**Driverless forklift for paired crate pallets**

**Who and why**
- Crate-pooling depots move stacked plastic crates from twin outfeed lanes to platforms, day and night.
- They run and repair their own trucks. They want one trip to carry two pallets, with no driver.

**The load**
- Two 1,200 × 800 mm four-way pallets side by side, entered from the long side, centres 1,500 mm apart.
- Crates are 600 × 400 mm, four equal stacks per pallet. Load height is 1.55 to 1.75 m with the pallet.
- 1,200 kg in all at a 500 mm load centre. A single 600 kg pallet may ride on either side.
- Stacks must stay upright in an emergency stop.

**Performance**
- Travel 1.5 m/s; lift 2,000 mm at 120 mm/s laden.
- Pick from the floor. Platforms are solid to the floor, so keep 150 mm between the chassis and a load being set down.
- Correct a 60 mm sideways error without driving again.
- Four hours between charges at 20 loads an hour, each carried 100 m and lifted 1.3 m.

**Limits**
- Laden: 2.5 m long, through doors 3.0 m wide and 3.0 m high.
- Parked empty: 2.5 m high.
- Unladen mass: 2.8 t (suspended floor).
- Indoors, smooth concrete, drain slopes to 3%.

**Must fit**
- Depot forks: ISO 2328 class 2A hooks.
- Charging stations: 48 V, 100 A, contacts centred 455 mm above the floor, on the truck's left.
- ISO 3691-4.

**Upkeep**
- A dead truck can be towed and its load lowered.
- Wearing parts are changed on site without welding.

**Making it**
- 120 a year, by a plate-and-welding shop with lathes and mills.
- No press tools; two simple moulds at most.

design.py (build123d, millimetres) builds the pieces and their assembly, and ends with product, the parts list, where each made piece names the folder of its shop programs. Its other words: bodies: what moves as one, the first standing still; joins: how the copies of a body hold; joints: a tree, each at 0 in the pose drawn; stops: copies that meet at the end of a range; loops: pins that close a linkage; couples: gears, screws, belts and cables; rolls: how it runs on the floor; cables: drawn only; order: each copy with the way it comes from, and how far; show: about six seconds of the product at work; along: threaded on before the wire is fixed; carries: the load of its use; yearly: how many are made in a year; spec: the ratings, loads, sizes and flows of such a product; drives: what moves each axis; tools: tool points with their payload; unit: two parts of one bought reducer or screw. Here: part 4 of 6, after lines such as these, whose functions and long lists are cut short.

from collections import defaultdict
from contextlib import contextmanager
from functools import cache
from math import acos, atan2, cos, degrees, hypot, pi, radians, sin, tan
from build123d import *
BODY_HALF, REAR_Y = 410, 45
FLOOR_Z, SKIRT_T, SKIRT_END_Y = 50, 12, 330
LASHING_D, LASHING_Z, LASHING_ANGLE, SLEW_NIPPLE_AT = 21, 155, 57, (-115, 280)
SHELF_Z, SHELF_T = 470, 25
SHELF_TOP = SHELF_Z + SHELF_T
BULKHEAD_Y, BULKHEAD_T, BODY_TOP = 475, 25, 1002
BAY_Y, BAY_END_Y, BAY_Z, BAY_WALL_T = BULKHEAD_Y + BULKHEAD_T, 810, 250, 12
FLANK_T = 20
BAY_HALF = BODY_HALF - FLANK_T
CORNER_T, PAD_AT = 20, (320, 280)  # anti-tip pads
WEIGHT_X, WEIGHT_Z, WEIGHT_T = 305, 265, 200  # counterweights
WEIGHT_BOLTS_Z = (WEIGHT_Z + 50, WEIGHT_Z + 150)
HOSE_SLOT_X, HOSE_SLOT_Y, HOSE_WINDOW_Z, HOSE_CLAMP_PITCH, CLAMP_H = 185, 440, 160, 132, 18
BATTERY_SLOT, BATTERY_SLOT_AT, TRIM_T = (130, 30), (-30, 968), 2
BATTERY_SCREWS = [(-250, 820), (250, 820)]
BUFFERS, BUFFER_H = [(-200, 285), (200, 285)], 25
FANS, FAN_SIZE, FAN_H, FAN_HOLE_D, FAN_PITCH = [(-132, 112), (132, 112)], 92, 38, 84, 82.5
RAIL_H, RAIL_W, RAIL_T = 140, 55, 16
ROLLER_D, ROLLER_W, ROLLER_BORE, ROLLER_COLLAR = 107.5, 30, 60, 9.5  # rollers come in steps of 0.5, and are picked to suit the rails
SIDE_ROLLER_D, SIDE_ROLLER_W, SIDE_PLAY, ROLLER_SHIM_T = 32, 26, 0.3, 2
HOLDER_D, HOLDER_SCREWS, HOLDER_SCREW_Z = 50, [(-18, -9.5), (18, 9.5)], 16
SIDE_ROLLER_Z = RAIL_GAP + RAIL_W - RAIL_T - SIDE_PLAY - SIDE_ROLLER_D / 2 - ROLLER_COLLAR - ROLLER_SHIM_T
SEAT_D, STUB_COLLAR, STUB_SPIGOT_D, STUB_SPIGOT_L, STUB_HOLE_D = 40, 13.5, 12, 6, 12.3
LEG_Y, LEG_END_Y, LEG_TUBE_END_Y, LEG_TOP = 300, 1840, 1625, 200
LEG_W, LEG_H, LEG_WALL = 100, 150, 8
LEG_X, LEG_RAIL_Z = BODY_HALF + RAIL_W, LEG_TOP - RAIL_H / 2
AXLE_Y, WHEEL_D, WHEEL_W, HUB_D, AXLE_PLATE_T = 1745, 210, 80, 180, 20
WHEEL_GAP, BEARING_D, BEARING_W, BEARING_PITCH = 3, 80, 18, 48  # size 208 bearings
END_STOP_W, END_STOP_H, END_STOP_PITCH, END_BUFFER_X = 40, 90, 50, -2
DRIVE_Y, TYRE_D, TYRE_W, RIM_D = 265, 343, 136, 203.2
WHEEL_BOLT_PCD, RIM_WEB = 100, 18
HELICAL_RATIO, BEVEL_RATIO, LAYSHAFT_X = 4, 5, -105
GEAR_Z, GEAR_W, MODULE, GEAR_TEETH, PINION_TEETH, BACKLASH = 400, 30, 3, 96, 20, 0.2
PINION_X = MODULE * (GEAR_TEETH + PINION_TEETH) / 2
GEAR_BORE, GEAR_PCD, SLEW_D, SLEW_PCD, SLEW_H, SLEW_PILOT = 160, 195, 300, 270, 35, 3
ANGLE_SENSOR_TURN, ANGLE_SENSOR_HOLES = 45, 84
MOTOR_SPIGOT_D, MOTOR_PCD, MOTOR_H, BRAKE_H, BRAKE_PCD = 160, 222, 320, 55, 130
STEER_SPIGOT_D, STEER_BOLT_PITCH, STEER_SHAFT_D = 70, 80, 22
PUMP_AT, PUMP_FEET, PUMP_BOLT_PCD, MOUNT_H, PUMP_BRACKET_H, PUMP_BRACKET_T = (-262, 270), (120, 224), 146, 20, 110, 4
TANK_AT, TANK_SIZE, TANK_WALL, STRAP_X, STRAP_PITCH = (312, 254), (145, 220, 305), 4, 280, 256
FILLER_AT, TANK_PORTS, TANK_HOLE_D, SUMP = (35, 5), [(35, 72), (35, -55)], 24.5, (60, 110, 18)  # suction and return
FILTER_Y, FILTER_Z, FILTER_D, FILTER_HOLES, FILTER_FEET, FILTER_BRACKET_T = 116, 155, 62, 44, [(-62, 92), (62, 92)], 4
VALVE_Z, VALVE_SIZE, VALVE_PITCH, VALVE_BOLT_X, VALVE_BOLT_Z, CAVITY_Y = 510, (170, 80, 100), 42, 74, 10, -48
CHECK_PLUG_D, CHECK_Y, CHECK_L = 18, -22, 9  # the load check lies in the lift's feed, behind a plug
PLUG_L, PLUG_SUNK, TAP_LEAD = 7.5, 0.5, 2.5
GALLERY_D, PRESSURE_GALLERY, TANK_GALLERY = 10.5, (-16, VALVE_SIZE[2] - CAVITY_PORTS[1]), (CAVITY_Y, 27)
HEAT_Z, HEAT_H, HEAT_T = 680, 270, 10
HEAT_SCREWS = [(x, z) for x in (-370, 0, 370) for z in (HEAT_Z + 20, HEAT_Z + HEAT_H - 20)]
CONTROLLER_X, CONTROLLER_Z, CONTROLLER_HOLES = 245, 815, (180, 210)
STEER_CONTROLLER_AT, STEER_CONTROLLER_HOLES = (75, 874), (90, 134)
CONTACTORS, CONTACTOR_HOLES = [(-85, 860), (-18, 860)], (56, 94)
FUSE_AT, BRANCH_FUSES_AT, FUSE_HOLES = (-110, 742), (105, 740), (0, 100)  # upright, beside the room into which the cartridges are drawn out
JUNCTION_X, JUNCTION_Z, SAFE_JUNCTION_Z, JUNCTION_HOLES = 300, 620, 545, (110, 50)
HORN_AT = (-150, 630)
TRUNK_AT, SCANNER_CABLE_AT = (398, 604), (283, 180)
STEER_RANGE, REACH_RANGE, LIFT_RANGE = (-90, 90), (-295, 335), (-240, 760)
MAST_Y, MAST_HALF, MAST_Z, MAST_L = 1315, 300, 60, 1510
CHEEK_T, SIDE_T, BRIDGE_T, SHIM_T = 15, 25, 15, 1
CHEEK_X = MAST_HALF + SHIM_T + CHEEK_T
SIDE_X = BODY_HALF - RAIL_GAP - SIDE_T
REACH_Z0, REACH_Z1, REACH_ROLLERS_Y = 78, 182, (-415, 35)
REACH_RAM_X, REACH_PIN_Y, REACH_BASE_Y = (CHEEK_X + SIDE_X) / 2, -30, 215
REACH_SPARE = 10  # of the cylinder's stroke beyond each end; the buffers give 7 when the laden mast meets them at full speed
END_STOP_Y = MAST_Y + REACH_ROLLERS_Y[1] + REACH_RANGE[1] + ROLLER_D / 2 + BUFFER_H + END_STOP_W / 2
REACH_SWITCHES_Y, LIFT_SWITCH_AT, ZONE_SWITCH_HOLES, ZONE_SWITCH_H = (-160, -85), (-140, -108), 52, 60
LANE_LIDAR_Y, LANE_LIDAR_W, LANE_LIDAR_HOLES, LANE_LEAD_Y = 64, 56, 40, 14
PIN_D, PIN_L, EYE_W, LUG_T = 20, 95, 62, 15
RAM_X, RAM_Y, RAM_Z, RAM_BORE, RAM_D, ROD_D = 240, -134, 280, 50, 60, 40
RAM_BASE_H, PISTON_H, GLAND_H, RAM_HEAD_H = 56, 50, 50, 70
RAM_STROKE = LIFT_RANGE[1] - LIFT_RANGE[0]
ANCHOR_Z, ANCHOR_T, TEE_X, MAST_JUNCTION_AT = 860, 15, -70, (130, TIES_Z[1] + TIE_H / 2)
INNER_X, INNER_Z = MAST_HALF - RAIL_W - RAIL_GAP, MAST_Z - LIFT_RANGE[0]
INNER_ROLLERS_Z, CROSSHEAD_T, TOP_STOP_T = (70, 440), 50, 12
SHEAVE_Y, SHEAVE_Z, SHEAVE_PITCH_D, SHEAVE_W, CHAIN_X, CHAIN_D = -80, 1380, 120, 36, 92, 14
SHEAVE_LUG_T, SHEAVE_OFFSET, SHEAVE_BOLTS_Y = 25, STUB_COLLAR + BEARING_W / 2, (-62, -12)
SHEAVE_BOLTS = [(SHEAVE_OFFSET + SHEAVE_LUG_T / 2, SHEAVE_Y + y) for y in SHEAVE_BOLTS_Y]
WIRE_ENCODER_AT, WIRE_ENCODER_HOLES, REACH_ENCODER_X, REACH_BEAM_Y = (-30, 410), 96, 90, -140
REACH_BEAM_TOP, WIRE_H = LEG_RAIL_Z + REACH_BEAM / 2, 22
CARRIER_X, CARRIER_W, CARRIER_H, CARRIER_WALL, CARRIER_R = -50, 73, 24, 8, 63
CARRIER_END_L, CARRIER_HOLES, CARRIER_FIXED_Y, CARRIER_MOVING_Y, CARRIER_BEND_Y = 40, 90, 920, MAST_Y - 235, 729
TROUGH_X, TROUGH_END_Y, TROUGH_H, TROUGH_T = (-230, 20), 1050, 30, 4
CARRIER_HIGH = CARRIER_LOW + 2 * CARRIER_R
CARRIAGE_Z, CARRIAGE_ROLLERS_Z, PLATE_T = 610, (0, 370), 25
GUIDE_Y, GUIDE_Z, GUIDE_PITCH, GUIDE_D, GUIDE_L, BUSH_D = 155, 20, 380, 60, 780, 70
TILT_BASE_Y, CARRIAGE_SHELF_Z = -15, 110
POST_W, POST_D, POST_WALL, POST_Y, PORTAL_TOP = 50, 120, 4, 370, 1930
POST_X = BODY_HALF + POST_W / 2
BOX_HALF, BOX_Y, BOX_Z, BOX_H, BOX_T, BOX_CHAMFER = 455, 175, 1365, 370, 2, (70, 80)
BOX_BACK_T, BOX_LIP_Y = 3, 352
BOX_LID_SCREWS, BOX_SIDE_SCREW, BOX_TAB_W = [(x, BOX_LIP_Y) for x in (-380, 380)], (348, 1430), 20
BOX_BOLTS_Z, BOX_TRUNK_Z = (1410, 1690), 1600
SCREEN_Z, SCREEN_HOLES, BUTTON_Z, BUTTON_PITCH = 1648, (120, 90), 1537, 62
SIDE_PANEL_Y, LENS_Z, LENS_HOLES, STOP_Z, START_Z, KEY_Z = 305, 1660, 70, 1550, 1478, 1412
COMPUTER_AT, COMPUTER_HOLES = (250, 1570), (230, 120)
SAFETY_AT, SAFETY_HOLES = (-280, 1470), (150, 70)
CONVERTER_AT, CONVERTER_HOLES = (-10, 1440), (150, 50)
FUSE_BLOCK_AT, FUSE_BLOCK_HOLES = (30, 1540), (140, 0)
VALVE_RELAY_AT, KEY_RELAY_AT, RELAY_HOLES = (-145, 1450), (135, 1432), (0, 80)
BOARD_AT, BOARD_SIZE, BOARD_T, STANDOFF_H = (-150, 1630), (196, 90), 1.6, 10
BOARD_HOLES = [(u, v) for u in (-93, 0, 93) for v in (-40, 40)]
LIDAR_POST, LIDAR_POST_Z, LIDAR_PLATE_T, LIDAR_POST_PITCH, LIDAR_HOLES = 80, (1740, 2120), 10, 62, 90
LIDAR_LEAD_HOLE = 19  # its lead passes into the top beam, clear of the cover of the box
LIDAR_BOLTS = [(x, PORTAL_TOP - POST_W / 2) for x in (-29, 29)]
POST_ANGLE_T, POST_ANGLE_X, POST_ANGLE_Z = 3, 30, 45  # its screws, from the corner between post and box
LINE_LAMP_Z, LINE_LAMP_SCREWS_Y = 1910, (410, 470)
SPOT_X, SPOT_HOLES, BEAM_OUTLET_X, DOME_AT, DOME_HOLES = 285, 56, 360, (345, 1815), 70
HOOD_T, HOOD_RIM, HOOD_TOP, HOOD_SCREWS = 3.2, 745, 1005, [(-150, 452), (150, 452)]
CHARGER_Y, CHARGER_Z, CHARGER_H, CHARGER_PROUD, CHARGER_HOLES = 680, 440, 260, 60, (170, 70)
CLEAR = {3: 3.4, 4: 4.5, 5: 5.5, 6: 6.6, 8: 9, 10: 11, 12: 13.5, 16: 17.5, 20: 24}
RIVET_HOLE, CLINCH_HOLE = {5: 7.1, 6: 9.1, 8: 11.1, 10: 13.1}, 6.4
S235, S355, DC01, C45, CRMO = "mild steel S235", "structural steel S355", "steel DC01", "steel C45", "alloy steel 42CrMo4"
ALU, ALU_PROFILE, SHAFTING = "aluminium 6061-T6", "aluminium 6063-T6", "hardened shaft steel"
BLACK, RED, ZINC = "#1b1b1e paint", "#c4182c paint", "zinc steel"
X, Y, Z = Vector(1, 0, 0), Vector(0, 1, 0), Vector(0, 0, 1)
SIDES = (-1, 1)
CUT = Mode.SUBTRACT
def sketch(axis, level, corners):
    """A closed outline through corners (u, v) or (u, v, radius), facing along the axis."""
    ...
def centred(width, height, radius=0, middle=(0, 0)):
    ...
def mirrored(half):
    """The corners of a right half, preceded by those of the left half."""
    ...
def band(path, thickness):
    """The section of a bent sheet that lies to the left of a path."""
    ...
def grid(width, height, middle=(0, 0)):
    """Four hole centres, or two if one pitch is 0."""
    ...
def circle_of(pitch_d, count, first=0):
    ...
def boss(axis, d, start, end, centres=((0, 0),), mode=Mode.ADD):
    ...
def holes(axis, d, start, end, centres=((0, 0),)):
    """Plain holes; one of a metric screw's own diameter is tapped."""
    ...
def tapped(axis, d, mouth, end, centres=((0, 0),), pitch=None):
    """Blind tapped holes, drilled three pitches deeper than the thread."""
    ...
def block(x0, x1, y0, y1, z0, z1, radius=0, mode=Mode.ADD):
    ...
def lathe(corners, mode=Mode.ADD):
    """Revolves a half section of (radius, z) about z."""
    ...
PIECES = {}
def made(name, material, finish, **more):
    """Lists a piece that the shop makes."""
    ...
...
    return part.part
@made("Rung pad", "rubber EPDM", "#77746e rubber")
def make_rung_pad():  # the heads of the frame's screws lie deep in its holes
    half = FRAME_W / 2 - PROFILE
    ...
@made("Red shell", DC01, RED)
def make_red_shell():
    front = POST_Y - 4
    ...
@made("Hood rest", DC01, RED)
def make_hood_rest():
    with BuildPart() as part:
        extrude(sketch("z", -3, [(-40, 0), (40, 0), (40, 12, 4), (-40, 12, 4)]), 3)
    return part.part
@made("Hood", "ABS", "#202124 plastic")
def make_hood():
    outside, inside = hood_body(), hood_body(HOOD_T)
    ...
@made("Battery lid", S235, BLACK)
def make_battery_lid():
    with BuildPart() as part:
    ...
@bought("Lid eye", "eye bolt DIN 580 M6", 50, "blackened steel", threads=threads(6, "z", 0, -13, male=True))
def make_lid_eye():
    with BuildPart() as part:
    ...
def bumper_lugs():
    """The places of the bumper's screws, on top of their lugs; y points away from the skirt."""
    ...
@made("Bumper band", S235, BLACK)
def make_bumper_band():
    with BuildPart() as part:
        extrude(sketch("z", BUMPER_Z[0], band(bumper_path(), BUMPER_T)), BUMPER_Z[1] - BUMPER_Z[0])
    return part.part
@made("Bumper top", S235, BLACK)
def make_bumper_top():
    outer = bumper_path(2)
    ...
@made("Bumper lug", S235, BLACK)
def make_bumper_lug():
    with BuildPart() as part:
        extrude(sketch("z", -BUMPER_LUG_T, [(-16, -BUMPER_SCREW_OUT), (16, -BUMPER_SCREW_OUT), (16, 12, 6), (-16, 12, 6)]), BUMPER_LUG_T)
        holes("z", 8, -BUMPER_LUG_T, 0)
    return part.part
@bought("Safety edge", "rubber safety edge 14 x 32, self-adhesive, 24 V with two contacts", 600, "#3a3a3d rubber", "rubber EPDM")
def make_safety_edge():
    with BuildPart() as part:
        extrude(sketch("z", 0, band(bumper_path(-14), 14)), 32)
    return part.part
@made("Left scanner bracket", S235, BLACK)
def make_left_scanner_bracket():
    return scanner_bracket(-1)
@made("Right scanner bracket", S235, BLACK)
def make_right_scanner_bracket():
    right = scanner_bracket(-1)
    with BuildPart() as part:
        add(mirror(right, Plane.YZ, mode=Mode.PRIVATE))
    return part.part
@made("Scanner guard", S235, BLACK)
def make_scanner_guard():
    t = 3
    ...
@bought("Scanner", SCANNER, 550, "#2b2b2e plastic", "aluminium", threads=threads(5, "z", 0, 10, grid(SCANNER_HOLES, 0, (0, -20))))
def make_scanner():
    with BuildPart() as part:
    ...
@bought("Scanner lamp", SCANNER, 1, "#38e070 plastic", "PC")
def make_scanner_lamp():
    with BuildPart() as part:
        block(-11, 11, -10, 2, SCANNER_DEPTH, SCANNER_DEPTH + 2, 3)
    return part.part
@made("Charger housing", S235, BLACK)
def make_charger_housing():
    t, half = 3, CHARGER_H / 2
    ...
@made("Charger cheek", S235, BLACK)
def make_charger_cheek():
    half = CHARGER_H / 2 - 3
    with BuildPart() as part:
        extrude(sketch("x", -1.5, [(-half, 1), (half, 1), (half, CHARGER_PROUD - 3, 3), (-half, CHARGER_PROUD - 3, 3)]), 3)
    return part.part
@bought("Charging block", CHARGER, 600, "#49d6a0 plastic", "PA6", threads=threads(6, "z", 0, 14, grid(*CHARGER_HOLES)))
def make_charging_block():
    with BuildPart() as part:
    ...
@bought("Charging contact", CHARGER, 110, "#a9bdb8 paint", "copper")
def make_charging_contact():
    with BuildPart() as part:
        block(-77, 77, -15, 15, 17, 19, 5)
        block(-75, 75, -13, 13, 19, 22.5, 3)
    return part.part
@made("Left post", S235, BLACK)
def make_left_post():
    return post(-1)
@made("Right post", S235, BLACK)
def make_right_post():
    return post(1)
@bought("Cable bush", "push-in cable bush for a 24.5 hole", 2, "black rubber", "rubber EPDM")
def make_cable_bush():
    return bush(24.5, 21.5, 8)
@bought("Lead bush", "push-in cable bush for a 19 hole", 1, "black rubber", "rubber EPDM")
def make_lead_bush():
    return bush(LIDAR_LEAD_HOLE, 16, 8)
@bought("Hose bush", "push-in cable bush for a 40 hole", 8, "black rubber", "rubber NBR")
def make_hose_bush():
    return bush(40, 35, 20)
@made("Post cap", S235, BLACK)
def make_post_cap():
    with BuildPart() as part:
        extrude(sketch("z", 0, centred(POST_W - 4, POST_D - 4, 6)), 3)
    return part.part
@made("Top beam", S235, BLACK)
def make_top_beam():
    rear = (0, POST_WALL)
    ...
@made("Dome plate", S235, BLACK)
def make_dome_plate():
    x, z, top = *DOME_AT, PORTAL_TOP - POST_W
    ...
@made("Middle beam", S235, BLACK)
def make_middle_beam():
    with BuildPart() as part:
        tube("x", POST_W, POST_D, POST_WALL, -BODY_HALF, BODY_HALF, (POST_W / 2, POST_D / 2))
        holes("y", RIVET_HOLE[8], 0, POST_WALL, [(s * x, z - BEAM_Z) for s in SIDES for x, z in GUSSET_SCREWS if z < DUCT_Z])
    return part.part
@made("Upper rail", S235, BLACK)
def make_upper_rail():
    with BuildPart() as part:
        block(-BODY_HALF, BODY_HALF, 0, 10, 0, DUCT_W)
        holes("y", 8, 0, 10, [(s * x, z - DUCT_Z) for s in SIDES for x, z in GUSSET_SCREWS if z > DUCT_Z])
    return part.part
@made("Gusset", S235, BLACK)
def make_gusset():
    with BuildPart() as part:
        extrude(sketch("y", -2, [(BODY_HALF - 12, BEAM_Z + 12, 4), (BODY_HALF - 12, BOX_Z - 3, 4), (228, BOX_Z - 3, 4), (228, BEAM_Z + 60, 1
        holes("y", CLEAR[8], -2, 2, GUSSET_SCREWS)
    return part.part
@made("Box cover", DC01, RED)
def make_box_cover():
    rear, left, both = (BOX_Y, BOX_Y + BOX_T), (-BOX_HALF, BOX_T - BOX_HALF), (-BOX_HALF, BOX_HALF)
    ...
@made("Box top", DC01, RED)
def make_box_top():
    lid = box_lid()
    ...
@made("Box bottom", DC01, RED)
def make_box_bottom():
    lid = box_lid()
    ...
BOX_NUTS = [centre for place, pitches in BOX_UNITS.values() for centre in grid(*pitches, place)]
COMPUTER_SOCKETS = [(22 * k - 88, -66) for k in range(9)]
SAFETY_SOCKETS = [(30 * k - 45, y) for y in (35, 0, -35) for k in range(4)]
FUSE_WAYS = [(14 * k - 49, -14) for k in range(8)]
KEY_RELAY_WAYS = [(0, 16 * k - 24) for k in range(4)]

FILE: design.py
@made("Box back", DC01, BLACK)
def make_box_back():
    t, low, high, half = BOX_BACK_T, BOX_Z + BOX_T, BOX_Z + BOX_H - BOX_T, BOX_HALF - BOX_T - 1
    face, (tab_y, tab_z), side = (POST_Y - t, POST_Y), BOX_SIDE_SCREW, BOX_HALF - BOX_T
    tab = band([(side, tab_y - 10), (side, POST_Y, 2 * t), (side - 3 * t, POST_Y)], t)
    with BuildPart() as part:
        extrude(sketch("x", -half, band([(BOX_LIP_Y - 12, low), (POST_Y, low, 2 * t), (POST_Y, high, 2 * t), (BOX_LIP_Y - 12, high)], t)), 2 * half)
        for s in SIDES:  # a tab between two reliefs, for the screw in the cover's side
            extrude(sketch("y", face[0], centred(6 * t, BOX_TAB_W + 2 * t, 0, (s * side, tab_z))), t, mode=CUT)
            extrude(sketch("z", tab_z - BOX_TAB_W / 2, [(s * c[0], *c[1:]) for c in tab]), BOX_TAB_W)
        holes("x", CLINCH_HOLE, -side, side, [BOX_SIDE_SCREW])
        holes("y", CLEAR[6], *face, [(s * POST_X, z) for s in SIDES for z in BOX_BOLTS_Z])
        holes("y", 24.5, *face, [(s * (POST_X - 2), BOX_TRUNK_Z) for s in SIDES])
        holes("y", CLINCH_HOLE, *face, BOX_NUTS)
        holes("y", 3, *face, [(BOARD_AT[0] + u, BOARD_AT[1] + v) for u, v in BOARD_HOLES])
        holes("z", CLINCH_HOLE, low, high, BOX_LID_SCREWS)
    return part.part


@bought("Computer", "fanless industrial computer 24 V 45 W with CAN, Ethernet, Wi-Fi and inertial sensor", 2400, "#8c9094 paint", "aluminium")
def make_computer():
    return flanged_unit(COMPUTER_HOLES, 5, (210, 160, 65), 4, COMPUTER_SOCKETS, (), 12)


@bought("Safety controller", "two-channel safety controller 24 V with CANopen Safety, safe speed and position monitoring, and monitored outputs", 600, "#e0b818 plastic", "PC")
def make_safety_controller():
    return flanged_unit(SAFETY_HOLES, 5, (132, 96, 85), 4, (), SAFETY_SOCKETS)


@bought("Valve relay", "safety relay 24 V 8 A with two force-guided contacts in series and a feedback contact", 220, "#e0b818 plastic", "PC")
def make_valve_relay():
    return flanged_unit(RELAY_HOLES, 5, (45, 64, 60), 4, (), [(0, y) for y in (-20, 0, 20)])


@bought("Key relay", "power relay 48 V 20 A with delayed release", 180, "black plastic", "PC")
def make_key_relay():  # it holds on until the computer has shut down
    return flanged_unit(RELAY_HOLES, 5, (40, 64, 60), 4, (), KEY_RELAY_WAYS)


@bought("Converter", "isolated DC converter 48 V to 24 V 360 W", 900, "aluminium", "aluminium")
def make_converter():
    return flanged_unit(CONVERTER_HOLES, 5, (132, 86, 45), 4, (), [(-45, -30), (45, -30)], 8)


@bought("Fuse block", "fuse block with a minus rail and six 58 V blade fuses: 10 A, 5 A, two of 4 A and two of 2 A", 180, "black plastic", "PA6")
def make_fuse_block():
    return flanged_unit(FUSE_BLOCK_HOLES, 5, (122, 50, 36), 4, FUSE_WAYS, (), 6)


@made("Output board", "FR4", "green")
def make_output_board():
    with BuildPart() as part:
        extrude(sketch("z", 0, centred(*BOARD_SIZE)), BOARD_T)
        holes("z", 3.2, 0, BOARD_T, BOARD_HOLES)
    return part.part


@bought("Board spacer", "hexagon spacer M3 x 10 with stud", 2, "brass", "brass", threads=threads(3, "z", 0, -3, male=True) + threads(3, "z", STANDOFF_H, 3))
def make_board_spacer():
    with BuildPart() as part:
        extrude(sketch("z", 0, circle_of(6.35, 6)), STANDOFF_H)
        boss("z", 3, -3, 0)
        holes("z", 3, 3, STANDOFF_H)
    return part.part


SCREEN = "touch panel 4.3 inch 24 V 5 W"


@bought("Screen bezel", SCREEN, 300, "#8a7f80 plastic", "ABS", threads=threads(4, "z", 0, 9.5, grid(*SCREEN_HOLES)))
def make_screen_bezel():
    with BuildPart() as part:
        block(-68, 68, -53, 53, 0, 11, 5)
        block(-50, 50, -36, 36, -32, 0, 3)
        block(-48, 48, -30, 30, 9.5, 11, mode=CUT)
        holes("z", 4, 0, 9.5, grid(*SCREEN_HOLES))
    return part.part


@bought("Screen glass", SCREEN, 20, "#dfeaea plastic", "glass")
def make_screen_glass():
    with BuildPart() as part:
        block(-48, 48, -30, 30, 9.5, 10.5)
    return part.part


PANEL_THREAD = threads(22, "z", 0, -16, male=True)


def panel_device(head):
    """A 22 mm panel device: this head, a threaded neck and its contacts."""
    with BuildPart() as part:
        lathe([(0, -42), (9.5, -42), (9.5, -16), (11, -16), (11, 0), *head])
    return part.part


BUTTON_HEAD = [(15, 0), (15, 8, 1.5), (12, 8), (12, 6.5), (11, 6.5), (11, 9, 1), (0, 9)]


@bought("Green button", "lit push button 22 mm 24 V", 40, "#46d873 plastic", "PC", threads=PANEL_THREAD)
def make_green_button():
    return panel_device(BUTTON_HEAD)


@bought("Metal button", "push button 22 mm 24 V", 45, "chrome", threads=PANEL_THREAD)
def make_metal_button():
    return panel_device(BUTTON_HEAD)


@bought("Red button", "push button 22 mm 24 V, normally closed", 40, "#8e1620 plastic", "PC", threads=PANEL_THREAD)
def make_red_button():
    return panel_device(BUTTON_HEAD)


@bought("Stop button", "emergency stop button 22 mm with two normally closed contacts", 80, "#d21a1a plastic", "PC", threads=PANEL_THREAD)
def make_stop_button():
    return panel_device([(15, 0), (15, 9), (10, 9), (10, 18), (20, 18), (20, 31, 8), (0, 33)])


@bought("Key switch", "key switch 22 mm: off, manual and automatic", 70, "chrome", threads=PANEL_THREAD)
def make_key_switch():
    barrel = panel_device([(15, 0), (15, 9, 1.5), (8, 9), (8, 14), (0, 14)])
    with BuildPart() as part:
        add(barrel)
        extrude(sketch("x", -1.2, [(-4, 14), (4, 14), (12, 24, 4), (12, 38, 6), (-12, 38, 6), (-12, 24, 4)]), 2.4)
    return part.part


@bought("Pendant socket", "22 mm panel socket, 12-way, with cap, for a hand pendant with enabling switch", 45, "black plastic", "PA6", threads=PANEL_THREAD)
def make_pendant_socket():  # with the key at manual, the pendant drives all axes at creep speed
    return panel_device([(15, 0), (15, 4), (13, 4), (13, 18, 2), (0, 18)])


@bought("Tower lamp", "LED tower lamp 24 V 4 W with 22 mm stud", 220, "#7df0a0 plastic", "PC", threads=PANEL_THREAD)
def make_tower_lamp():
    return panel_device([(27, 0), (27, 14), (30, 14), (30, 122, 6), (0, 122)])


@bought("Panel nut", "panel nut M22 x 1.5, nickel-plated brass", 12, "chrome", "brass", threads=threads(22, "z", 0, 6))
def make_panel_nut():
    with BuildPart() as part:
        extrude(sketch("z", 0, circle_of(31, 6)), 6)
        holes("z", 22, 0, 6)
    return part.part


@bought("Amber lamp", "LED turn lamp 24 V 2 W", 70, "#d8661c plastic", "PC", threads=threads(4, "z", 0, 11, grid(0, LENS_HOLES)))
def make_amber_lamp():
    with BuildPart() as part:
        block(-26, 26, -50, 50, 0, 16, 6)
        fillet(part.edges().group_by(Axis.Z)[-1], 4)
        holes("z", 4, 0, 11, grid(0, LENS_HOLES))
    return part.part


LINE_LAMP, SPOT_LAMP = "LED blue line lamp 24 V 12 W", "LED blue spot lamp 24 V 6 W"
LINE_LAMP_HOLES = grid(LINE_LAMP_SCREWS_Y[1] - LINE_LAMP_SCREWS_Y[0], 0)


@bought("Line lamp", LINE_LAMP, 420, BLACK, "aluminium")
def make_line_lamp():
    with BuildPart() as part:
        extrude(sketch("x", -55, [(-14, 0), (40, 0), (40, 62, 8), (14, 62), (-14, 34)]), 110)
        holes("z", CLEAR[6], 0, 62, LINE_LAMP_HOLES)
        holes("z", 11.5, 12, 62, LINE_LAMP_HOLES)
    return part.part


@bought("Line lens", LINE_LAMP, 20, "#6a5cff plastic", "PC")
def make_line_lens():
    with BuildPart() as part:
        extrude(sketch("x", -22, [(-11, 37), (11, 59), (6, 64, 3), (-16, 42, 3)]), 44)
    return part.part


@bought("Spot lamp", SPOT_LAMP, 260, BLACK, "aluminium")
def make_spot_lamp():
    with BuildPart() as part:
        block(-36, 36, -16, 16, 0, 4, 6)
        lathe([(0, 4), (16, 4), (23, 20), (23, 42), (0, 42)])
        holes("z", CLEAR[5], 0, 4, grid(SPOT_HOLES, 0))
    return part.part


@bought("Spot lens", SPOT_LAMP, 15, "#6a5cff plastic", "PC")
def make_spot_lens():
    with BuildPart() as part:
        lathe([(0, 42), (20, 42), (20, 50, 7), (0, 50)])
    return part.part


DOME = "dome camera 24 V 4 W"


@bought("Dome", DOME, 380, "#e4e4ea plastic", "ABS")
def make_dome():
    with BuildPart() as part:
        lathe([(0, 0), (62, 0), (62, 22, 12), (36, 58, 10), (27, 58), (27, 54), (0, 54)])
        holes("z", CLEAR[5], 0, 60, grid(0, DOME_HOLES))
        holes("z", 10, 6, 60, grid(0, DOME_HOLES))
    return part.part


@bought("Dome window", DOME, 30, "#3c3c48 plastic", "PC")
def make_dome_window():
    with BuildPart() as part:
        lathe([(0, 54), (27, 54), (27, 72, 16), (0, 72)])
    return part.part


LIDAR_POST_TAPS = grid(LIDAR_POST_PITCH, LIDAR_POST_PITCH)


def lidar_profile():
    """Outline and void of the 80 x 80 profile; its T-slots are plain grooves."""
    return grooved(LIDAR_POST, [-20, 20]), [[(u, v) for u, v in mirrored([(14, -30), (22, -22), (22, 22), (14, 30)])]]


@made("Lidar post", ALU_PROFILE, "#6c7174 paint")
def make_lidar_post():
    (outline, voids), (low, high) = lidar_profile(), LIDAR_POST_Z
    with BuildPart() as part:
        extrude(sketch("z", 0, outline), high - low)
        extrude(sketch("z", 0, voids[0]), high - low, mode=CUT)
        holes("y", CLEAR[8], -LIDAR_POST / 2, LIDAR_POST / 2, [(x, z - low) for x, z in LIDAR_BOLTS])
        holes("y", LIDAR_LEAD_HOLE + 5.5, 0, LIDAR_POST / 2, [(0, LIDAR_BOLTS[0][1] - low)])  # it clears the collar of the bush
        tapped("z", 6, high - low, high - low - 18, LIDAR_POST_TAPS)
        holes("x", 8, -LIDAR_POST / 2, LIDAR_POST / 2, [(0, BOX_Z + BOX_H + POST_ANGLE_Z - low)])
    return part.part


@made("Post angle", S235, BLACK)
def make_post_angle():  # it steadies the foot of the lidar post on the box
    t = POST_ANGLE_T
    with BuildPart() as part:
        extrude(sketch("y", -30, band([(0, POST_ANGLE_Z + 15), (0, 0, 2 * t), (POST_ANGLE_X + 12, 0)], t)), 60)
        holes("x", CLEAR[8], 0, t, [(0, POST_ANGLE_Z)])
        holes("z", CLEAR[5], 0, t, [(POST_ANGLE_X, 0)])
    return part.part


@made("Lidar plate", ALU, BLACK)
def make_lidar_plate():
    with BuildPart() as part:
        extrude(sketch("z", 0, centred(120, 120, 10)), LIDAR_PLATE_T)
        holes("z", CLEAR[6], 0, LIDAR_PLATE_T, LIDAR_POST_TAPS)
        holes("z", CLEAR[5], 0, LIDAR_PLATE_T, grid(LIDAR_HOLES + 6, LIDAR_HOLES + 6))
        holes("z", 24, 0, LIDAR_PLATE_T)
    return part.part


LIDAR = "navigation lidar 24 V 10 W, 360 degrees, with display ring"
LIDAR_FEET = grid(LIDAR_HOLES + 6, LIDAR_HOLES + 6)


@bought("Lidar", LIDAR, 600, BLACK, "aluminium", threads=threads(5, "z", 0, 14, LIDAR_FEET))
def make_lidar():
    with BuildPart() as part:
        block(-55, 55, -55, 55, 10, 62, 10)
        boss("z", 13, 0, 10, LIDAR_FEET)  # levelling feet
        boss("z", 96, 62, 74)
        holes("z", 5, 0, 14, LIDAR_FEET)
    return part.part


@bought("Lidar head", LIDAR, 200, "#b01822 plastic", "PC")
def make_lidar_head():
    with BuildPart() as part:
        lathe([(0, 74), (46, 74), (43, 140, 8), (0, 140)])
    return part.part


# ---------------------------------------------------------------- standard fasteners
CAP, BUTTON, HEX, SUNK, SET = "ISO4762", "ISO7380", "ISO4017", "ISO10642", "ISO4026"
KEY = {3: 2.5, 4: 3, 5: 4, 6: 5, 8: 6, 10: 8, 12: 10}
CAP_D, FLATS = {3: 5.5, 4: 7, 5: 8.5, 6: 10, 8: 13, 10: 16, 12: 18}, {12: 18, 16: 24, 20: 30}


@cache
def make_screw(standard, d, length):
    r, hexagon = d / 2, lambda flats, z: sketch("z", z, circle_of(flats / cos(pi / 6), 6))
    top = {CAP: d, BUTTON: 0.55 * d, HEX: 0.625 * d}.get(standard, 0)
    shank = [(0, -length), (r - d / 20, -length), (r, d / 20 - length)]
    with BuildPart() as part:
        if standard == CAP:
            lathe([*shank, (r, 0), (CAP_D[d] / 2, 0), (CAP_D[d] / 2, top, d / 10), (0, top)])
        elif standard == BUTTON:
            head = 0.95 * d if d < 6 else 0.875 * d
            lathe([*shank, (r, 0), (head, 0), (head, 0.25 * d, 0.15 * d), (0.42 * d, top), (0, top)])
        elif standard == SUNK:
            lathe([*shank, (r, -0.62 * d), (1.12 * d, 0), (0, 0)])
        else:
            lathe([*shank, (r, 0), (0, 0)])
        if standard == HEX:
            extrude(hexagon(FLATS[d], 0), top)
        else:
            extrude(hexagon(KEY[d] if standard == CAP else 0.5 * d if standard == SET else 0.6 * d, top), -0.35 * d, mode=CUT)
    return part.part

PIECES["Clinch nut M5"] = {"bought": "CLINCH M5"}
PIECES["Lock nut M6"] = {"bought": "ISO7040 M6"}
PIECES["Nut M16"] = {"bought": "ISO4032 M16"}
PIECES["Washer M6"] = {"bought": "ISO7089 M6"}
PIECES["Washer M10"] = {"bought": "ISO7089 M10"}


@cache
def make_nut_m16():
    with BuildPart() as part:
        extrude(sketch("z", 0, circle_of(FLATS[16] / cos(pi / 6), 6)), 14.8)
        holes("z", 16, 0, 14.8)
    return part.part


@cache
def make_clinch_nut_m5():
    with BuildPart() as part:
        lathe([(2.5, -0.9), (CLINCH_HOLE / 2, -0.9), (CLINCH_HOLE / 2, 0), (4.35, 0), (4.35, 2), (2.5, 2)])
    return part.part


@cache
def make_lock_nut_m6():
    with BuildPart() as part:
        extrude(sketch("z", 0, circle_of(10 / cos(pi / 6), 6)), 5.2)
        lathe([(0, 5.2), (4.7, 5.2), (4, 7), (0, 7)])
        holes("z", 6, 0, 7)
    return part.part


@cache
def make_rivet_nut(d, grip, head=0):
    """A blind rivet nut as set in a wall whose face is z = 0."""
    r, bulge = RIVET_HOLE[d] / 2 - 0.02, -grip - 1.5
    with BuildPart() as part:
        lathe([(d / 2, bulge - 1.1 * d), (r, bulge - 1.1 * d), (r, bulge), (r + 1.5, bulge), (r + 1.5, -grip), (r, -grip), (r, 0), (d / 2 + 0.3, 0), (d / 2 + 0.3, bulge), (d / 2, bulge)])
        if head:
            lathe([(d / 2 + 0.3, 0), (d, 0), (d, head), (d / 2 + 0.3, head)])
    return part.part


def washer(bore, outside, thickness):
    with BuildPart() as part:
        boss("z", outside, 0, thickness)
        holes("z", bore, 0, thickness)
    return part.part


@cache
def make_washer_m6():
    return washer(6.4, 12, 1.6)


@cache
def make_washer_m10():
    return washer(10.5, 20, 2)


@bought("Pin", f"hardened pull dowel ISO 8735 {PIN_D} x {PIN_L}", 220, "steel", "bearing steel 100Cr6")
def make_pin():
    r = PIN_D / 2
    with BuildPart() as part:
        lathe([(0, 0), (r - 2, 0), (r, 2), (r, PIN_L - 2), (r - 2, PIN_L), (0, PIN_L)])
        holes("z", 8.5, 0, 24)  # for the puller
    return part.part


# ---------------------------------------------------------------- places, bodies, joins and order of assembly
# Screws, nuts, pistons and glands are set with medium thread-locker, and taper studs with thread sealant.
PLACES, BODIES, JOINS, JOINTS, STEPS = defaultdict(list), defaultdict(list), [], [], [[]]
FAR = 3000


def at(x, y, z, up=Z, right=None):
    """A place whose z points along up; on a wall its y points to the ceiling."""
    return Plane((x, y, z), x_dir=right or (X if abs(up.Z) > 0.5 else Z.cross(up)), z_dir=up).location


def turned(side, axis=Z):
    """Turns the copy on the left half round."""
    return Location((0, 0, 0), tuple(axis), 0 if side > 0 else 180)


def way_in(way):
    return {"path": [list(move) for move in way]} if isinstance(way, list) else {"from": list(way), "travel": FAR}


def put(body, name, places, way=Z, **joins):
    """One step of assembly: copies of a piece come from this way to their places, and are joined to copies that are there."""
    copies = []
    for place in places if isinstance(places, list) else [places]:
        PLACES[name].append(place)
        copies.append(f"{name}-{len(PLACES[name])}")
    BODIES[body] += copies
    STEPS[-1].append({"put": copies, **way_in(way)})
    for kind, others in joins.items():
        JOINS.extend([copy, other, kind] for copy in copies for other in ([others] if isinstance(others, str) else others))
    return copies if isinstance(places, list) else copies[0]


@contextmanager
def group(name, way=Z):
    """What is built aside, and then comes from this way."""
    STEPS.append([])
    yield
    steps = STEPS.pop()
    STEPS[-1] += [{"group": name, "steps": steps}, {"put": ["@" + name], **way_in(way)}]


@contextmanager
def unit(way=Z):
    """The parts of one bought unit, which go in together."""
    STEPS.append([])
    yield
    steps = STEPS.pop()
    STEPS[-1].append({"put": [copy for step in steps for copy in step["put"]], **way_in(way)})


def screws(body, standard, d, length, frame, centres=((0, 0),), level=0, flip=False, travel=None, path=None):
    """Screws whose heads bear on the plane z = level of a frame; flipped ones come from below it."""
    name = f"{ {CAP: 'Cap screw', BUTTON: 'Button screw', HEX: 'Hex bolt', SUNK: 'Countersunk screw', SET: 'Set screw'}[standard]} M{d}x{length}"
    PIECES[name] = {"bought": f"{standard} M{d}x{length}"}
    places = [frame * Pos(u, v, level) * Rot(180 * flip, 0, 0) for u, v in centres]
    copies = put(body, name, places, path or places[0].z_axis.direction)
    if not path:
        STEPS[-1][-1]["travel"] = travel or length + 30
    return copies


def rivet_nuts(body, d, grip, wall, frame, centres, head=0):
    """Threads in the wall of a tube whose face is the plane z = 0 of a frame."""
    name, start = f"{'Flanged rivet' if head else 'Rivet'} nut M{d} grip {grip}", -grip - 1.5
    PIECES[name] = {"bought": f"{'flat-head' if head else 'flush'} blind rivet nut M{d}, steel, for a wall of {grip}", "grams": round(d ** 3 / 100, 1), "finish": ZINC, "material": "steel", "set": True,
                    "threads": threads(d, "z", start, start - 1.1 * d)}
    put(body, name, [frame * Pos(u, v) for u, v in centres], frame.z_axis.direction, stake=wall)
    STEPS[-1][-1]["travel"] = 30


def hinge(name, on, point, axis, **more):
    JOINTS.append({"name": name, "type": "hinge", "on": on, "moves": name, "at": list(point), "axis": list(axis), **more})


def slide(name, on, point, axis, travel, **more):
    JOINTS.append({"name": name, "type": "slide", "on": on, "moves": name, "at": list(point), "axis": list(axis), "range": list(travel), **more})


def roller(body, name, seat, stub_copy):
    """A guide roller on its stub, and a shim in the stub's bore; gives the place on that shim."""
    out, collar = seat.z_axis.direction, seat * Pos(0, 0, ROLLER_COLLAR)
    with unit(out):
        put(body, "Roller inner ring", collar, press=stub_copy)
        put(name, "Roller outer ring", collar)
    hinge(name, body, seat.position, X)
    put(body, "Roller shim", collar, out)
    return collar * Pos(0, 0, ROLLER_SHIM_T)


def reach_roller(body, name, seat, stub_copy):
    """With a side-thrust roller, whose axis lies along the seat's x."""
    holder, side_name = roller(body, name, seat, stub_copy), name.replace("roller", "side roller")
    axle = holder * at(0, 0, SIDE_ROLLER_Z, X)
    with unit(seat.z_axis.direction):
        put(body, "Side roller holder", holder)
        put(side_name, "Side roller", axle)
    screws(body, CAP, 4, 25, holder, HOLDER_SCREWS, HOLDER_SCREW_Z)
    hinge(side_name, body, axle.position, axle.z_axis.direction)


def mast_roller(body, name, seat, stub_copy):
    """With a thrust pad, which spreads the side load of a single stack over the rail's web."""
    pad = roller(body, name, seat, stub_copy)
    put(body, "Thrust pad", pad, seat.z_axis.direction)
    screws(body, CAP, 4, 25, pad, HOLDER_SCREWS, HOLDER_SCREW_Z)


def rear_wall(y):
    """A frame on a face that looks to the rear, with x and z of the truck as its u and v."""
    return at(0, y, 0, -Y)


HAND = {-1: "left", 1: "right"}
ORIGIN, DRIVE, MAST = Pos(), Pos(0, DRIVE_Y, 0), Pos(0, MAST_Y, 0)
INNER, CARRIAGE = MAST * Pos(0, 0, INNER_Z), MAST * Pos(0, 0, CARRIAGE_Z)
GUIDE = CARRIAGE * Pos(0, GUIDE_Y, GUIDE_Z)
SHELF, BULKHEAD, HEAT = Pos(0, 0, SHELF_TOP), rear_wall(BULKHEAD_Y), rear_wall(BULKHEAD_Y - HEAT_T)
REACH_EYE, REACH_BASE = Vector(REACH_RAM_X, MAST_Y + REACH_PIN_Y, LEG_RAIL_Z), Vector(REACH_RAM_X, REACH_BASE_Y, LEG_RAIL_Z)
TILT_BASE = Vector(0, MAST_Y + TILT_BASE_Y, CARRIAGE_Z + GUIDE_Z)
VALVES = Pos(0, BULKHEAD_Y, VALVE_Z)
# Each banjo's x points the way of its hose: along the block's face, past the drive motor.
WORK_BANJOS = [VALVES * at(x, -VALVE_SIZE[1], z, -Y) * Rot(0, 0, aim) for (x, z), aim in zip(WORK_PORTS, (170, 180, 145, 0, 0))]
PRESSURE_BANJO, TANK_BANJO = VALVES * at(-VALVE_SIZE[0] / 2, *PRESSURE_GALLERY, -X, -Y), VALVES * at(VALVE_SIZE[0] / 2, *TANK_GALLERY, X, Z)


def build_chassis():
    body = "chassis"
    bulkhead = put(body, "Bulkhead", Pos(0, BULKHEAD_Y, 0))
    flank = {s: put(body, "Flank", Pos(s * (BODY_HALF - FLANK_T / 2), 0, 0), X * s, weld=bulkhead) for s in SIDES}
    put(body, "Chain trough", Pos(0, 0, FLOOR_Z), Y, weld=bulkhead)
    skirt = put(body, "Skirt", ORIGIN, -Y, weld=list(flank.values()))
    for lug in bumper_lugs():
        put(body, "Bumper lug", lug, lug.y_axis.direction, weld=skirt)
    for s in SIDES:
        floor = put(body, "Corner floor", Pos(0, 0, FLOOR_Z + CORNER_T / 2) * turned(s, Y), -Z, weld=skirt)
    for s in SIDES:
        put(body, "Reach lug", Pos(REACH_RAM_X + s * (PIN_L - LUG_T) / 2, REACH_BASE_Y, FLOOR_Z + CORNER_T), weld=floor)
    shelf = put(body, "Shelf", Pos(0, 0, SHELF_Z), weld=[skirt, bulkhead, *flank.values()])
    floor = put(body, "Bay floor", Pos(0, BAY_Y, BAY_Z), weld=[bulkhead, *flank.values()])
    put(body, "Bay wall", Pos(0, BAY_END_Y - BAY_WALL_T, 0), Y, weld=[floor, *flank.values()])
    put(body, "Hood angle", [Pos(x, BULKHEAD_Y, HOOD_TOP - HOOD_T) for x, y in HOOD_SCREWS], -Y, weld=bulkhead)
    stubs = {}
    for s in SIDES:
        rail = put(body, "Leg channel", Pos(s * LEG_X, LEG_Y, LEG_RAIL_Z) * turned(-s, Y), X * s, weld=flank[s])
        with group(f"{HAND[s]} leg", X * s):
            middle = s * (LEG_X + LEG_W / 2)
            leg = put(body, "Leg tube", Pos(middle, LEG_Y, LEG_TOP - LEG_H / 2), weld=rail)
            put(body, "Leg cap", Pos(middle, LEG_Y + 4, LEG_TOP - LEG_H / 2), -Y, weld=leg)
            put(body, "Leg cap", Pos(middle, LEG_TUBE_END_Y - 4, LEG_TOP - LEG_H / 2), Y, weld=leg)
        with group(f"{HAND[s]} axle", X * s):
            plate = put(body, "Axle plate", Pos(s * (LEG_X + AXLE_PLATE_T / 2), AXLE_Y, WHEEL_D / 2), weld=[rail, leg])
            stubs[s] = put(body, "Stub axle", at(s * (LEG_X + AXLE_PLATE_T), AXLE_Y, WHEEL_D / 2, X * s), X * s, weld=plate)
        put(body, "Wheel guard", Pos(s * (LEG_X + (AXLE_PLATE_T + WHEEL_GAP + WHEEL_W + 2) / 2), AXLE_Y, WHEEL_D / 2), weld=[plate, leg])
    put(body, "Switch cam", [Pos(BODY_HALF + 1, MAST_Y + y + end, LEG_TOP) for y, end in zip(REACH_SWITCHES_Y, REACH_RANGE)], weld=rail)
    for s in SIDES:
        put(body, "Counterweight", Pos(s * WEIGHT_X, BULKHEAD_Y, WEIGHT_Z + WEIGHT_T / 2) * turned(s, Y), [X * -s * WEIGHT_X, Z * -600])
        screws(body, HEX, 20, 55, rear_wall(BAY_Y), [(s * WEIGHT_X, z) for z in WEIGHT_BOLTS_Z], flip=True)
        pad = at(s * PAD_AT[0], PAD_AT[1], FLOOR_Z, -Z)
        put(body, "Anti-tip pad", pad, -Z)
        screws(body, CAP, 12, 35, pad, level=15)
    for s in SIDES:
        name, out = f"{HAND[s]} wheel", X * s
        axle = at(s * (LEG_X + AXLE_PLATE_T + WHEEL_GAP), AXLE_Y, WHEEL_D / 2, out)
        with group(name, out):
            hub = put(name, "Wheel hub", axle)
            put(name, "Load tyre", axle, out, press=hub)
            with unit(-out):
                put(body, "Bearing inner ring", axle)
                put(name, "Bearing outer ring", axle, press=hub)
            put(body, "Bearing spacer", axle * Pos(0, 0, BEARING_W), out)
            with unit(out):
                put(body, "Bearing inner ring", axle * Pos(0, 0, BEARING_PITCH))
                put(name, "Bearing outer ring", axle * Pos(0, 0, BEARING_PITCH), press=hub)
        put(body, "Axle washer", axle * Pos(0, 0, BEARING_PITCH + BEARING_W), out)
        screws(body, SUNK, 10, 30, axle, level=BEARING_PITCH + BEARING_W + 9)
        put(name, "Hub cap", axle * Pos(0, 0, WHEEL_W), out, press=hub)
        hinge(name, body, axle.position, X)
    put(body, "Shelf trim", [Pos(s * HOSE_SLOT_X, 0, SHELF_Z) for s in SIDES], [Z * 60, Y * -FAR], glue=shelf)
    put(body, "Slot trim", Pos(BATTERY_SLOT_AT[0], BULKHEAD_Y, BATTERY_SLOT_AT[1]), -Y, glue=bulkhead)
    for s in SIDES:
        put(body, "Hose bush", at(s * BODY_HALF, CHARGER_Y, CHARGER_Z, X * s), X * s, press=flank[s])
        put(body, "Hose bush", at(s * BAY_HALF, *TRUNK_AT, X * -s), [X * -s * 60, Y * -FAR], press=flank[s])
        put(body, "Cable bush", at(s * BODY_HALF, *SCANNER_CABLE_AT, X * s), X * s, press=skirt)
    mount(body, "Reach line clamp", at(-HOSE_SLOT_X, BAY_Y, HOSE_WINDOW_Z, Y), 6, 30, (HOSE_CLAMP_PITCH, 0), CLAMP_H)
    put(body, "Buffer", [at(x, BAY_END_Y, z, Y) for x, z in BUFFERS], Y)
    put(body, "Wire eye", at(REACH_ENCODER_X, BAY_Y, REACH_BEAM_TOP + WIRE_H, Y), Y)
    mount(body, "Energy chain end", Pos(CARRIER_X, CARRIER_FIXED_Y, FLOOR_Z + TROUGH_T), 6, 10, (CARRIER_HOLES, 0), 6)


def build_reach_carriage():
    body = "reach"
    with group("reach carriage", Y):
        beam = put(body, "Reach beam", MAST * Pos(0, REACH_BEAM_Y, LEG_RAIL_Z))
        put(body, "Chain arm", Pos(CARRIER_X, CARRIER_MOVING_Y, REACH_BEAM_TOP), weld=beam)
        seats = []
        for s in SIDES:
            cheek = put(body, "Reach cheek", MAST * Pos(s * (CHEEK_X - CHEEK_T / 2), 0, 0), X * s, weld=beam)
            bridges = put(body, "Reach bridge", [MAST * Pos(s * REACH_RAM_X, 0, z) for z in (REACH_Z0, REACH_Z1 - BRIDGE_T)], X * s, weld=cheek)
            side = put(body, "Reach side plate", MAST * Pos(s * (SIDE_X + SIDE_T / 2), 0, 0), X * s, weld=bridges)
            for y, end in zip(REACH_ROLLERS_Y, ("rear", "front")):
                seat = at(s * (SIDE_X + SIDE_T), MAST_Y + y, LEG_RAIL_Z, X * s, Z)
                seats.append((f"{end} {HAND[s]} reach roller", seat, put(body, "Roller stub", seat, X * s, weld=side)))
        with unit(-Y):
            put("reach barrel", "Reach barrel", at(*REACH_BASE, Y, X))
            put("reach rod", "Reach rod", at(*REACH_BASE, Y, X))
        put(body, "Pin", at(*REACH_EYE - X * (PIN_L / 2 - 5), X), X)
        screws(body, SET, 8, 16, Pos(SIDE_X + SIDE_T / 2, REACH_EYE.Y, LEG_RAIL_Z), level=PIN_D / 2 + 16, travel=FAR)
        for seat in seats:
            reach_roller(body, *seat)
        for s in SIDES:
            put(body, "Lane lidar", lidar := MAST * Pos(s * REACH_RAM_X, LANE_LIDAR_Y, REACH_Z0 + BRIDGE_T), Y)
            screws(body, BUTTON, 5, 25, lidar, grid(LANE_LIDAR_HOLES, 0), -BRIDGE_T, flip=True)
        for y in REACH_SWITCHES_Y:
            mount(body, "Zone switch", MAST * Pos(SIDE_X + SIDE_T / 2, y, REACH_Z1) * Rot(0, 0, 90), 5, 16, (ZONE_SWITCH_HOLES, 0), 6)
        encoder = MAST * Pos(REACH_ENCODER_X, REACH_BEAM_Y, REACH_BEAM_TOP) * Rot(0, 0, 180)
        put(body, "Wire encoder", encoder)
        screws(body, CAP, 6, 12, encoder, grid(WIRE_ENCODER_HOLES, 0), 5)
        mount(body, "Energy chain end", Pos(CARRIER_X, CARRIER_MOVING_Y, CARRIER_HIGH - CARRIER_H / 2), 6, 16, (CARRIER_HOLES, 0), 6)
    put("chassis", "Pin", at(*REACH_BASE - X * PIN_L / 2, X), [X * -250, Z * -400])
    screws("chassis", SET, 8, 16, Pos(REACH_BASE), grid(PIN_L - LUG_T, 0)[:1], PIN_D / 2 + 16, path=[Z * 30, X * -200, Z * -400])
    for s in SIDES:
        stop = Pos(s * (LEG_X - RAIL_T - END_STOP_W / 2), END_STOP_Y, LEG_RAIL_Z) * turned(s, Y)
        with group(f"{HAND[s]} end stop", Y):
            put("chassis", "End stop", stop)
            put("chassis", "Buffer", stop * at(END_BUFFER_X, -END_STOP_W / 2, 0, -Y), -Y)
        screws("chassis", HEX, 12, 55, stop * at(-END_STOP_W / 2, 0, 0, -X), grid(0, END_STOP_PITCH))
    slide(body, "chassis", REACH_EYE, Y, REACH_RANGE)
    hinge("reach barrel", "chassis", REACH_BASE, X, range=[-1, 1])
    slide("reach rod", "reach barrel", REACH_BASE, Y, (REACH_RANGE[0] - REACH_SPARE, REACH_RANGE[1] + REACH_SPARE))


def build_drive():
    with group("drive unit", -Z):
        with unit():
            put("steer", "Gearbox case", DRIVE)
            put("rotor", "Gearbox input", DRIVE * Pos(0, 0, HELICAL_Z))
            put("layshaft", "Gearbox layshaft", DRIVE * Pos(LAYSHAFT_X, 0, HELICAL_Z))
            put("drive", "Gearbox output", axle := at(FLANGE_X, DRIVE_Y, AXLE_Z, X))
        with group("drive wheel", X):
            rim = put("drive", "Drive rim", axle)
            put("drive", "Drive tyre", axle, X, press=rim)
        screws("drive", CAP, 12, 30, axle, circle_of(WHEEL_BOLT_PCD, 6), RIM_WEB)
        put("steer", "Ring gear", DRIVE * Pos(0, 0, GEAR_Z))
        with unit():
            put("steer", "Slewing inner ring", slew := DRIVE * Pos(0, 0, GEAR_Z + GEAR_W))
            put("chassis", "Slewing outer ring", slew)
        screws("steer", CAP, 10, 65, slew, GEAR_BOLTS, SLEW_H - 11)
    screws("chassis", CAP, 12, 45, DRIVE * SHELF, circle_of(SLEW_PCD, 6, 30))
    put("chassis", "Grease nipple", rear_wall(REAR_Y) * Pos(*SLEW_NIPPLE_AT), -Y)


def build_motors():
    motor, steering = DRIVE * SHELF, DRIVE * SHELF * Pos(PINION_X, 0, 0)
    with unit():
        put("chassis", "Drive motor", motor)
        put("rotor", "Drive rotor", motor)
    screws("chassis", CAP, 10, 35, motor, circle_of(MOTOR_PCD, 4, 45), 15)
    with unit():
        put("chassis", "Brake", brake := motor * Pos(0, 0, MOTOR_H))
        put("rotor", "Brake disc", brake)
    screws("chassis", CAP, 8, 70, brake, circle_of(BRAKE_PCD, 3, 90), BRAKE_H)
    put("chassis", "Drive encoder", brake * Pos(0, 0, BRAKE_H))
    screws("chassis", CAP, 4, 12, brake, grid(72, 0), BRAKE_H + 3)
    with unit():
        put("chassis", "Steering motor", steering)
        put("pinion", "Steering shaft", steering * Rot(0, 0, 180 / PINION_TEETH))
    screws("chassis", CAP, 8, 30, steering, grid(STEER_BOLT_PITCH, STEER_BOLT_PITCH), 12)
    pinion = DRIVE * Pos(PINION_X, 0, GEAR_Z - 1)
    put("pinion", "Pinion", pinion * Rot(0, 0, 180 / PINION_TEETH), -Z)
    put("pinion", "Pinion washer", pinion * Pos(0, 0, -5), -Z)
    screws("pinion", CAP, 8, 20, pinion, level=-5, flip=True)
    with unit(-Z):
        put("chassis", "Angle sensor", sensor := ANGLE_SENSOR * Pos(0, 0, SHELF_Z))
        put("measuring pinion", "Measuring pinion", ANGLE_SENSOR * Pos(0, 0, MEASURING_Z) * Rot(0, 0, 180 / PINION_TEETH))
    screws("chassis", CAP, 6, 16, sensor, grid(0, ANGLE_SENSOR_HOLES), -5, flip=True)
    hinge("steer", "chassis", (0, DRIVE_Y, SHELF_Z - SLEW_H / 2), Z, range=list(STEER_RANGE))  # the controller keeps this range, and no stop does
    hinge("drive", "steer", (FLANGE_X - 40, DRIVE_Y, AXLE_Z), X)
    hinge("layshaft", "steer", (LAYSHAFT_X, DRIVE_Y, HELICAL_Z - 50), Z)
    hinge("rotor", "chassis", motor.position, Z)
    hinge("pinion", "chassis", steering.position, Z)
    hinge("measuring pinion", "chassis", sensor.position - Z * 25, Z)


def mount(body, name, frame, d, length, pitches, foot):
    """A unit on a plate, and its screws."""
    put(body, name, frame, frame.z_axis.direction)
    screws(body, CAP, d, length, frame, grid(*pitches), foot)


def build_power():
    body = "chassis"
    put(body, "Heat plate", Pos(0, BULKHEAD_Y, 0), [Y * -40, Z * 600])
    screws(body, CAP, 8, 25, HEAT, HEAT_SCREWS)
    for s in SIDES:
        mount(body, "Motor controller", HEAT * Pos(s * CONTROLLER_X, CONTROLLER_Z), 6, 20, CONTROLLER_HOLES, 12)
        for name, z in (("Junction box", JUNCTION_Z), ("Safe module", SAFE_JUNCTION_Z)):
            mount(body, name, BULKHEAD * Pos(s * JUNCTION_X, z), 6, 20, (JUNCTION_HOLES[0], 0), 6)
    mount(body, "Steering controller", HEAT * Pos(*STEER_CONTROLLER_AT), 5, 16, STEER_CONTROLLER_HOLES, 8)
    for place in CONTACTORS:
        mount(body, "Contactor", HEAT * Pos(*place), 5, 12, (0, CONTACTOR_HOLES[1]), 4)
    mount(body, "Fuse", HEAT * Pos(*FUSE_AT), 5, 16, FUSE_HOLES, 8)
    mount(body, "Branch fuses", HEAT * Pos(*BRANCH_FUSES_AT), 5, 16, FUSE_HOLES, 8)
    put(body, "Horn", BULKHEAD * Pos(*HORN_AT), -Y)
    with group("valves", -Y):
        put(body, "Valve block", VALVES)
        put(body, "Load check", VALVES * at(VALVES_X[0], CHECK_Y, PRESSURE_GALLERY[1], Y), Y)
        for name, x in zip(("Check plug", "Screw plug", "Screw plug"), VALVES_X):
            put(body, name, VALVES * at(x, -PLUG_SUNK, PRESSURE_GALLERY[1], Y), Y)
        for name, place in zip(("Lift valve", "Spool valve", "Spool valve"), CAVITIES):  # lift, the carriage's selector, reach
            put(body, name, VALVES * Pos(*place, VALVE_SIZE[2]))
        for banjo in (*WORK_BANJOS, PRESSURE_BANJO, TANK_BANJO):
            put(body, "Banjo fitting", banjo, banjo.z_axis.direction)
    screws(body, CAP, 8, 100, BULKHEAD, grid(2 * VALVE_BOLT_X, 0, (0, VALVE_Z + VALVE_BOLT_Z)), VALVE_SIZE[1])


def build_pump_and_tank():
    body, pump, tank = "chassis", SHELF * Pos(*PUMP_AT), SHELF * Pos(*TANK_AT)
    put(body, "Pump mount", [pump * Pos(u, v) for u, v in grid(*PUMP_FEET)])
    with group("pump", [Z * 3, Y * -FAR]):
        put(body, "Pump bracket", pump * Pos(0, 0, MOUNT_H))
        with unit():
            put(body, "Pump motor", top := pump * Pos(0, 0, MOUNT_H + PUMP_BRACKET_H))
            put(body, "Gear pump", top)
        screws(body, CAP, 8, 110, top, PUMP_TIE_BOLTS, -GEAR_PUMP_L, flip=True)
        screws(body, CAP, 8, 16, top, PUMP_BOLTS, -PUMP_BRACKET_T, flip=True)
    screws(body, CAP, 8, 12, pump, grid(*PUMP_FEET), MOUNT_H + PUMP_BRACKET_T, travel=FAR)
    with group("tank", [Z * (SUMP[2] + 3), Y * -FAR]):
        vessel = put(body, "Tank", tank)
        for name, port in zip(("Dip pipe", "Return pipe"), TANK_PORTS):
            put(body, name, tank * Pos(*port, TANK_SIZE[2]), snap=vessel)
        put(body, "Filler cap", tank * Pos(*FILLER_AT, TANK_SIZE[2]), snap=vessel)
        put(body, "Tank strap", strap := SHELF * Pos(STRAP_X, TANK_AT[1]))
    screws(body, CAP, 8, 16, strap, grid(0, STRAP_PITCH), 2, travel=FAR)
    with group("filter", [Z * 3, Y * -FAR]):
        put(body, "Filter bracket", SHELF)
        put(body, "Return filter", SHELF * Pos(0, FILTER_Y, FILTER_Z), -Y)
        screws(body, CAP, 8, 16, SHELF * at(0, FILTER_Y + FILTER_BRACKET_T, FILTER_Z, Y), grid(FILTER_HOLES, 0))
    screws(body, CAP, 8, 20, SHELF, FILTER_FEET, FILTER_BRACKET_T)
    for place in FANS:
        mount(body, "Fan", SHELF * Pos(*place), 4, 45, (FAN_PITCH, FAN_PITCH), FAN_H)
    put(body, "Battery", Pos(0, BAY_END_Y - BAY_WALL_T, BAY_Z))
    screws(body, BUTTON, 10, 30, rear_wall(BAY_END_Y), BATTERY_SCREWS, flip=True)


def build_ram(side):
    foot = MAST * Pos(side * RAM_X, RAM_Y, RAM_Z)
    bore, head = foot * Pos(0, 0, RAM_BASE_H), foot * Pos(0, 0, RAM_BASE_H + RAM_TUBE_L)
    piston = bore * Pos(0, 0, -LIFT_RANGE[0])
    gland = bore * Pos(0, 0, RAM_STROKE + PISTON_H)
    with group(f"{HAND[side]} ram"):
        pipe = put("reach", "Ram tube", bore)
        put("reach", "Ram base", foot * turned(-side), -Z, weld=pipe)
        put("reach", "Ram head", head, weld=pipe)
        put("reach", "Breather", head * at(0, -35, VENT_Z, -Y), -Y)
        with group(f"{HAND[side]} piston"):
            put("lift", "Piston", piston)
            put("lift", "Piston seal", piston * Pos(0, 0, SEAL_Z + SEAL_W / 2), -Z)
            STEPS[-1][-1] = {"put": [put("lift", "Wear ring", piston * Pos(0, 0, WEAR_RING_Z))], "in_place": "wound"}  # the tape is laid round its groove
            put("lift", "Ram rod", piston * Pos(0, 0, PISTON_H))
        with group(f"{HAND[side]} gland"):
            cap = put("reach", "Gland", gland)
            put("reach", "Wiper", gland * Pos(0, 0, GLAND_H + 3), press=cap)
    screws("reach", CAP, 12, 40, foot, level=-25, flip=True)
    put("reach", "Hose fitting", at(side * (RAM_X - RAM_D / 2), MAST_Y + RAM_Y, RAM_Z + PORT_Z, X * -side), [X * -side * 15, Y * 600])


def chain_anchor(body, plate_top):
    put(body, "Nut M16", plate_top, Z)
    put(body, "Chain anchor", plate_top, Z)
    put(body, "Nut M16", plate_top * Pos(0, 0, -ANCHOR_T - 14.8), [Z * -30, Y * 600])


def sheave_lug(name, x, side, **joins):
    """A lug with its stub on this side of a sheave's place; gives the foot of the stub."""
    seat = at(x + side * SHEAVE_OFFSET, MAST_Y + SHEAVE_Y, INNER_Z + SHEAVE_Z, X * -side)
    lug = put("lift", name, INNER * Pos(x + side * (SHEAVE_OFFSET + SHEAVE_LUG_T / 2), SHEAVE_Y, SHEAVE_Z), -Y, **joins)
    put("lift", "Sheave stub", seat, [X * -side * 20, Y * -FAR], weld=lug)
    return seat


def sheave(name, piece, seat):
    out = seat.z_axis.direction
    with group(name, [out * 50, Y * -FAR]):
        wheel = put(name, piece, seat * Pos(0, 0, SHEAVE_OFFSET))
        with unit(out):
            put("lift", "Bearing inner ring", seat * Pos(0, 0, STUB_COLLAR))
            put(name, "Bearing outer ring", seat * Pos(0, 0, STUB_COLLAR), press=wheel)
    put("lift", "Axle washer", seat * Pos(0, 0, STUB_COLLAR + BEARING_W), [out * 30, Y * -FAR])
    screws("lift", SUNK, 10, 30, seat, level=STUB_COLLAR + BEARING_W + 9)
    hinge(name, "lift", (seat * Pos(0, 0, SHEAVE_OFFSET)).position, X)


def build_inner_mast():
    body = "lift"
    tie = put(body, "Inner tie", INNER * Pos(0, -RAIL_H / 2, 0))
    rails = {s: put(body, "Inner rail", INNER * Pos(s * INNER_X, 0, 0) * turned(s), Y, weld=tie) for s in SIDES}
    head = put(body, "Crosshead", INNER * Pos(0, 0, MAST_L - CROSSHEAD_T), -Y, weld=list(rails.values()))
    stops = {s: put(body, "Carriage stop", INNER * Pos(s * INNER_X, 0, MAST_L) * turned(s), weld=rails[s]) for s in SIDES}
    put(body, "Wire arm", INNER * Pos(0, WIRE_ENCODER_AT[0], MAST_L + TOP_STOP_T), weld=stops[-1])
    seats = []
    for s in SIDES:
        for z, end in zip(INNER_ROLLERS_Z, ("lower", "upper")):
            seat = at(s * INNER_X, MAST_Y, INNER_Z + z, X * s)
            seats.append((f"{end} {HAND[s]} mast roller", seat, put(body, "Roller stub", seat, X * s, weld=rails[s])))
    chain_seats = {s: sheave_lug("Chain lug", s * CHAIN_X, s, weld=head) for s in SIDES}
    for k, s in enumerate(SIDES, 1):
        put(body, "Chain keeper", INNER * Pos(s * (CHAIN_X + SHEAVE_OFFSET - KEEPER_W / 2), SHEAVE_Y, SHEAVE_Z), [X * -s * 60, Y * -FAR], weld=[head, f"Chain lug-{k}"])
    for seat in seats:
        mast_roller(body, *seat)
    for s, seat in chain_seats.items():
        sheave(f"{HAND[s]} sheave", "Sheave", seat)
    with group("hose bracket", -Y):
        sheave("hose sheave", "Hose sheave", sheave_lug("Hose lug", 0, 1))
    screws(body, CAP, 12, 70, INNER, SHEAVE_BOLTS, MAST_L)
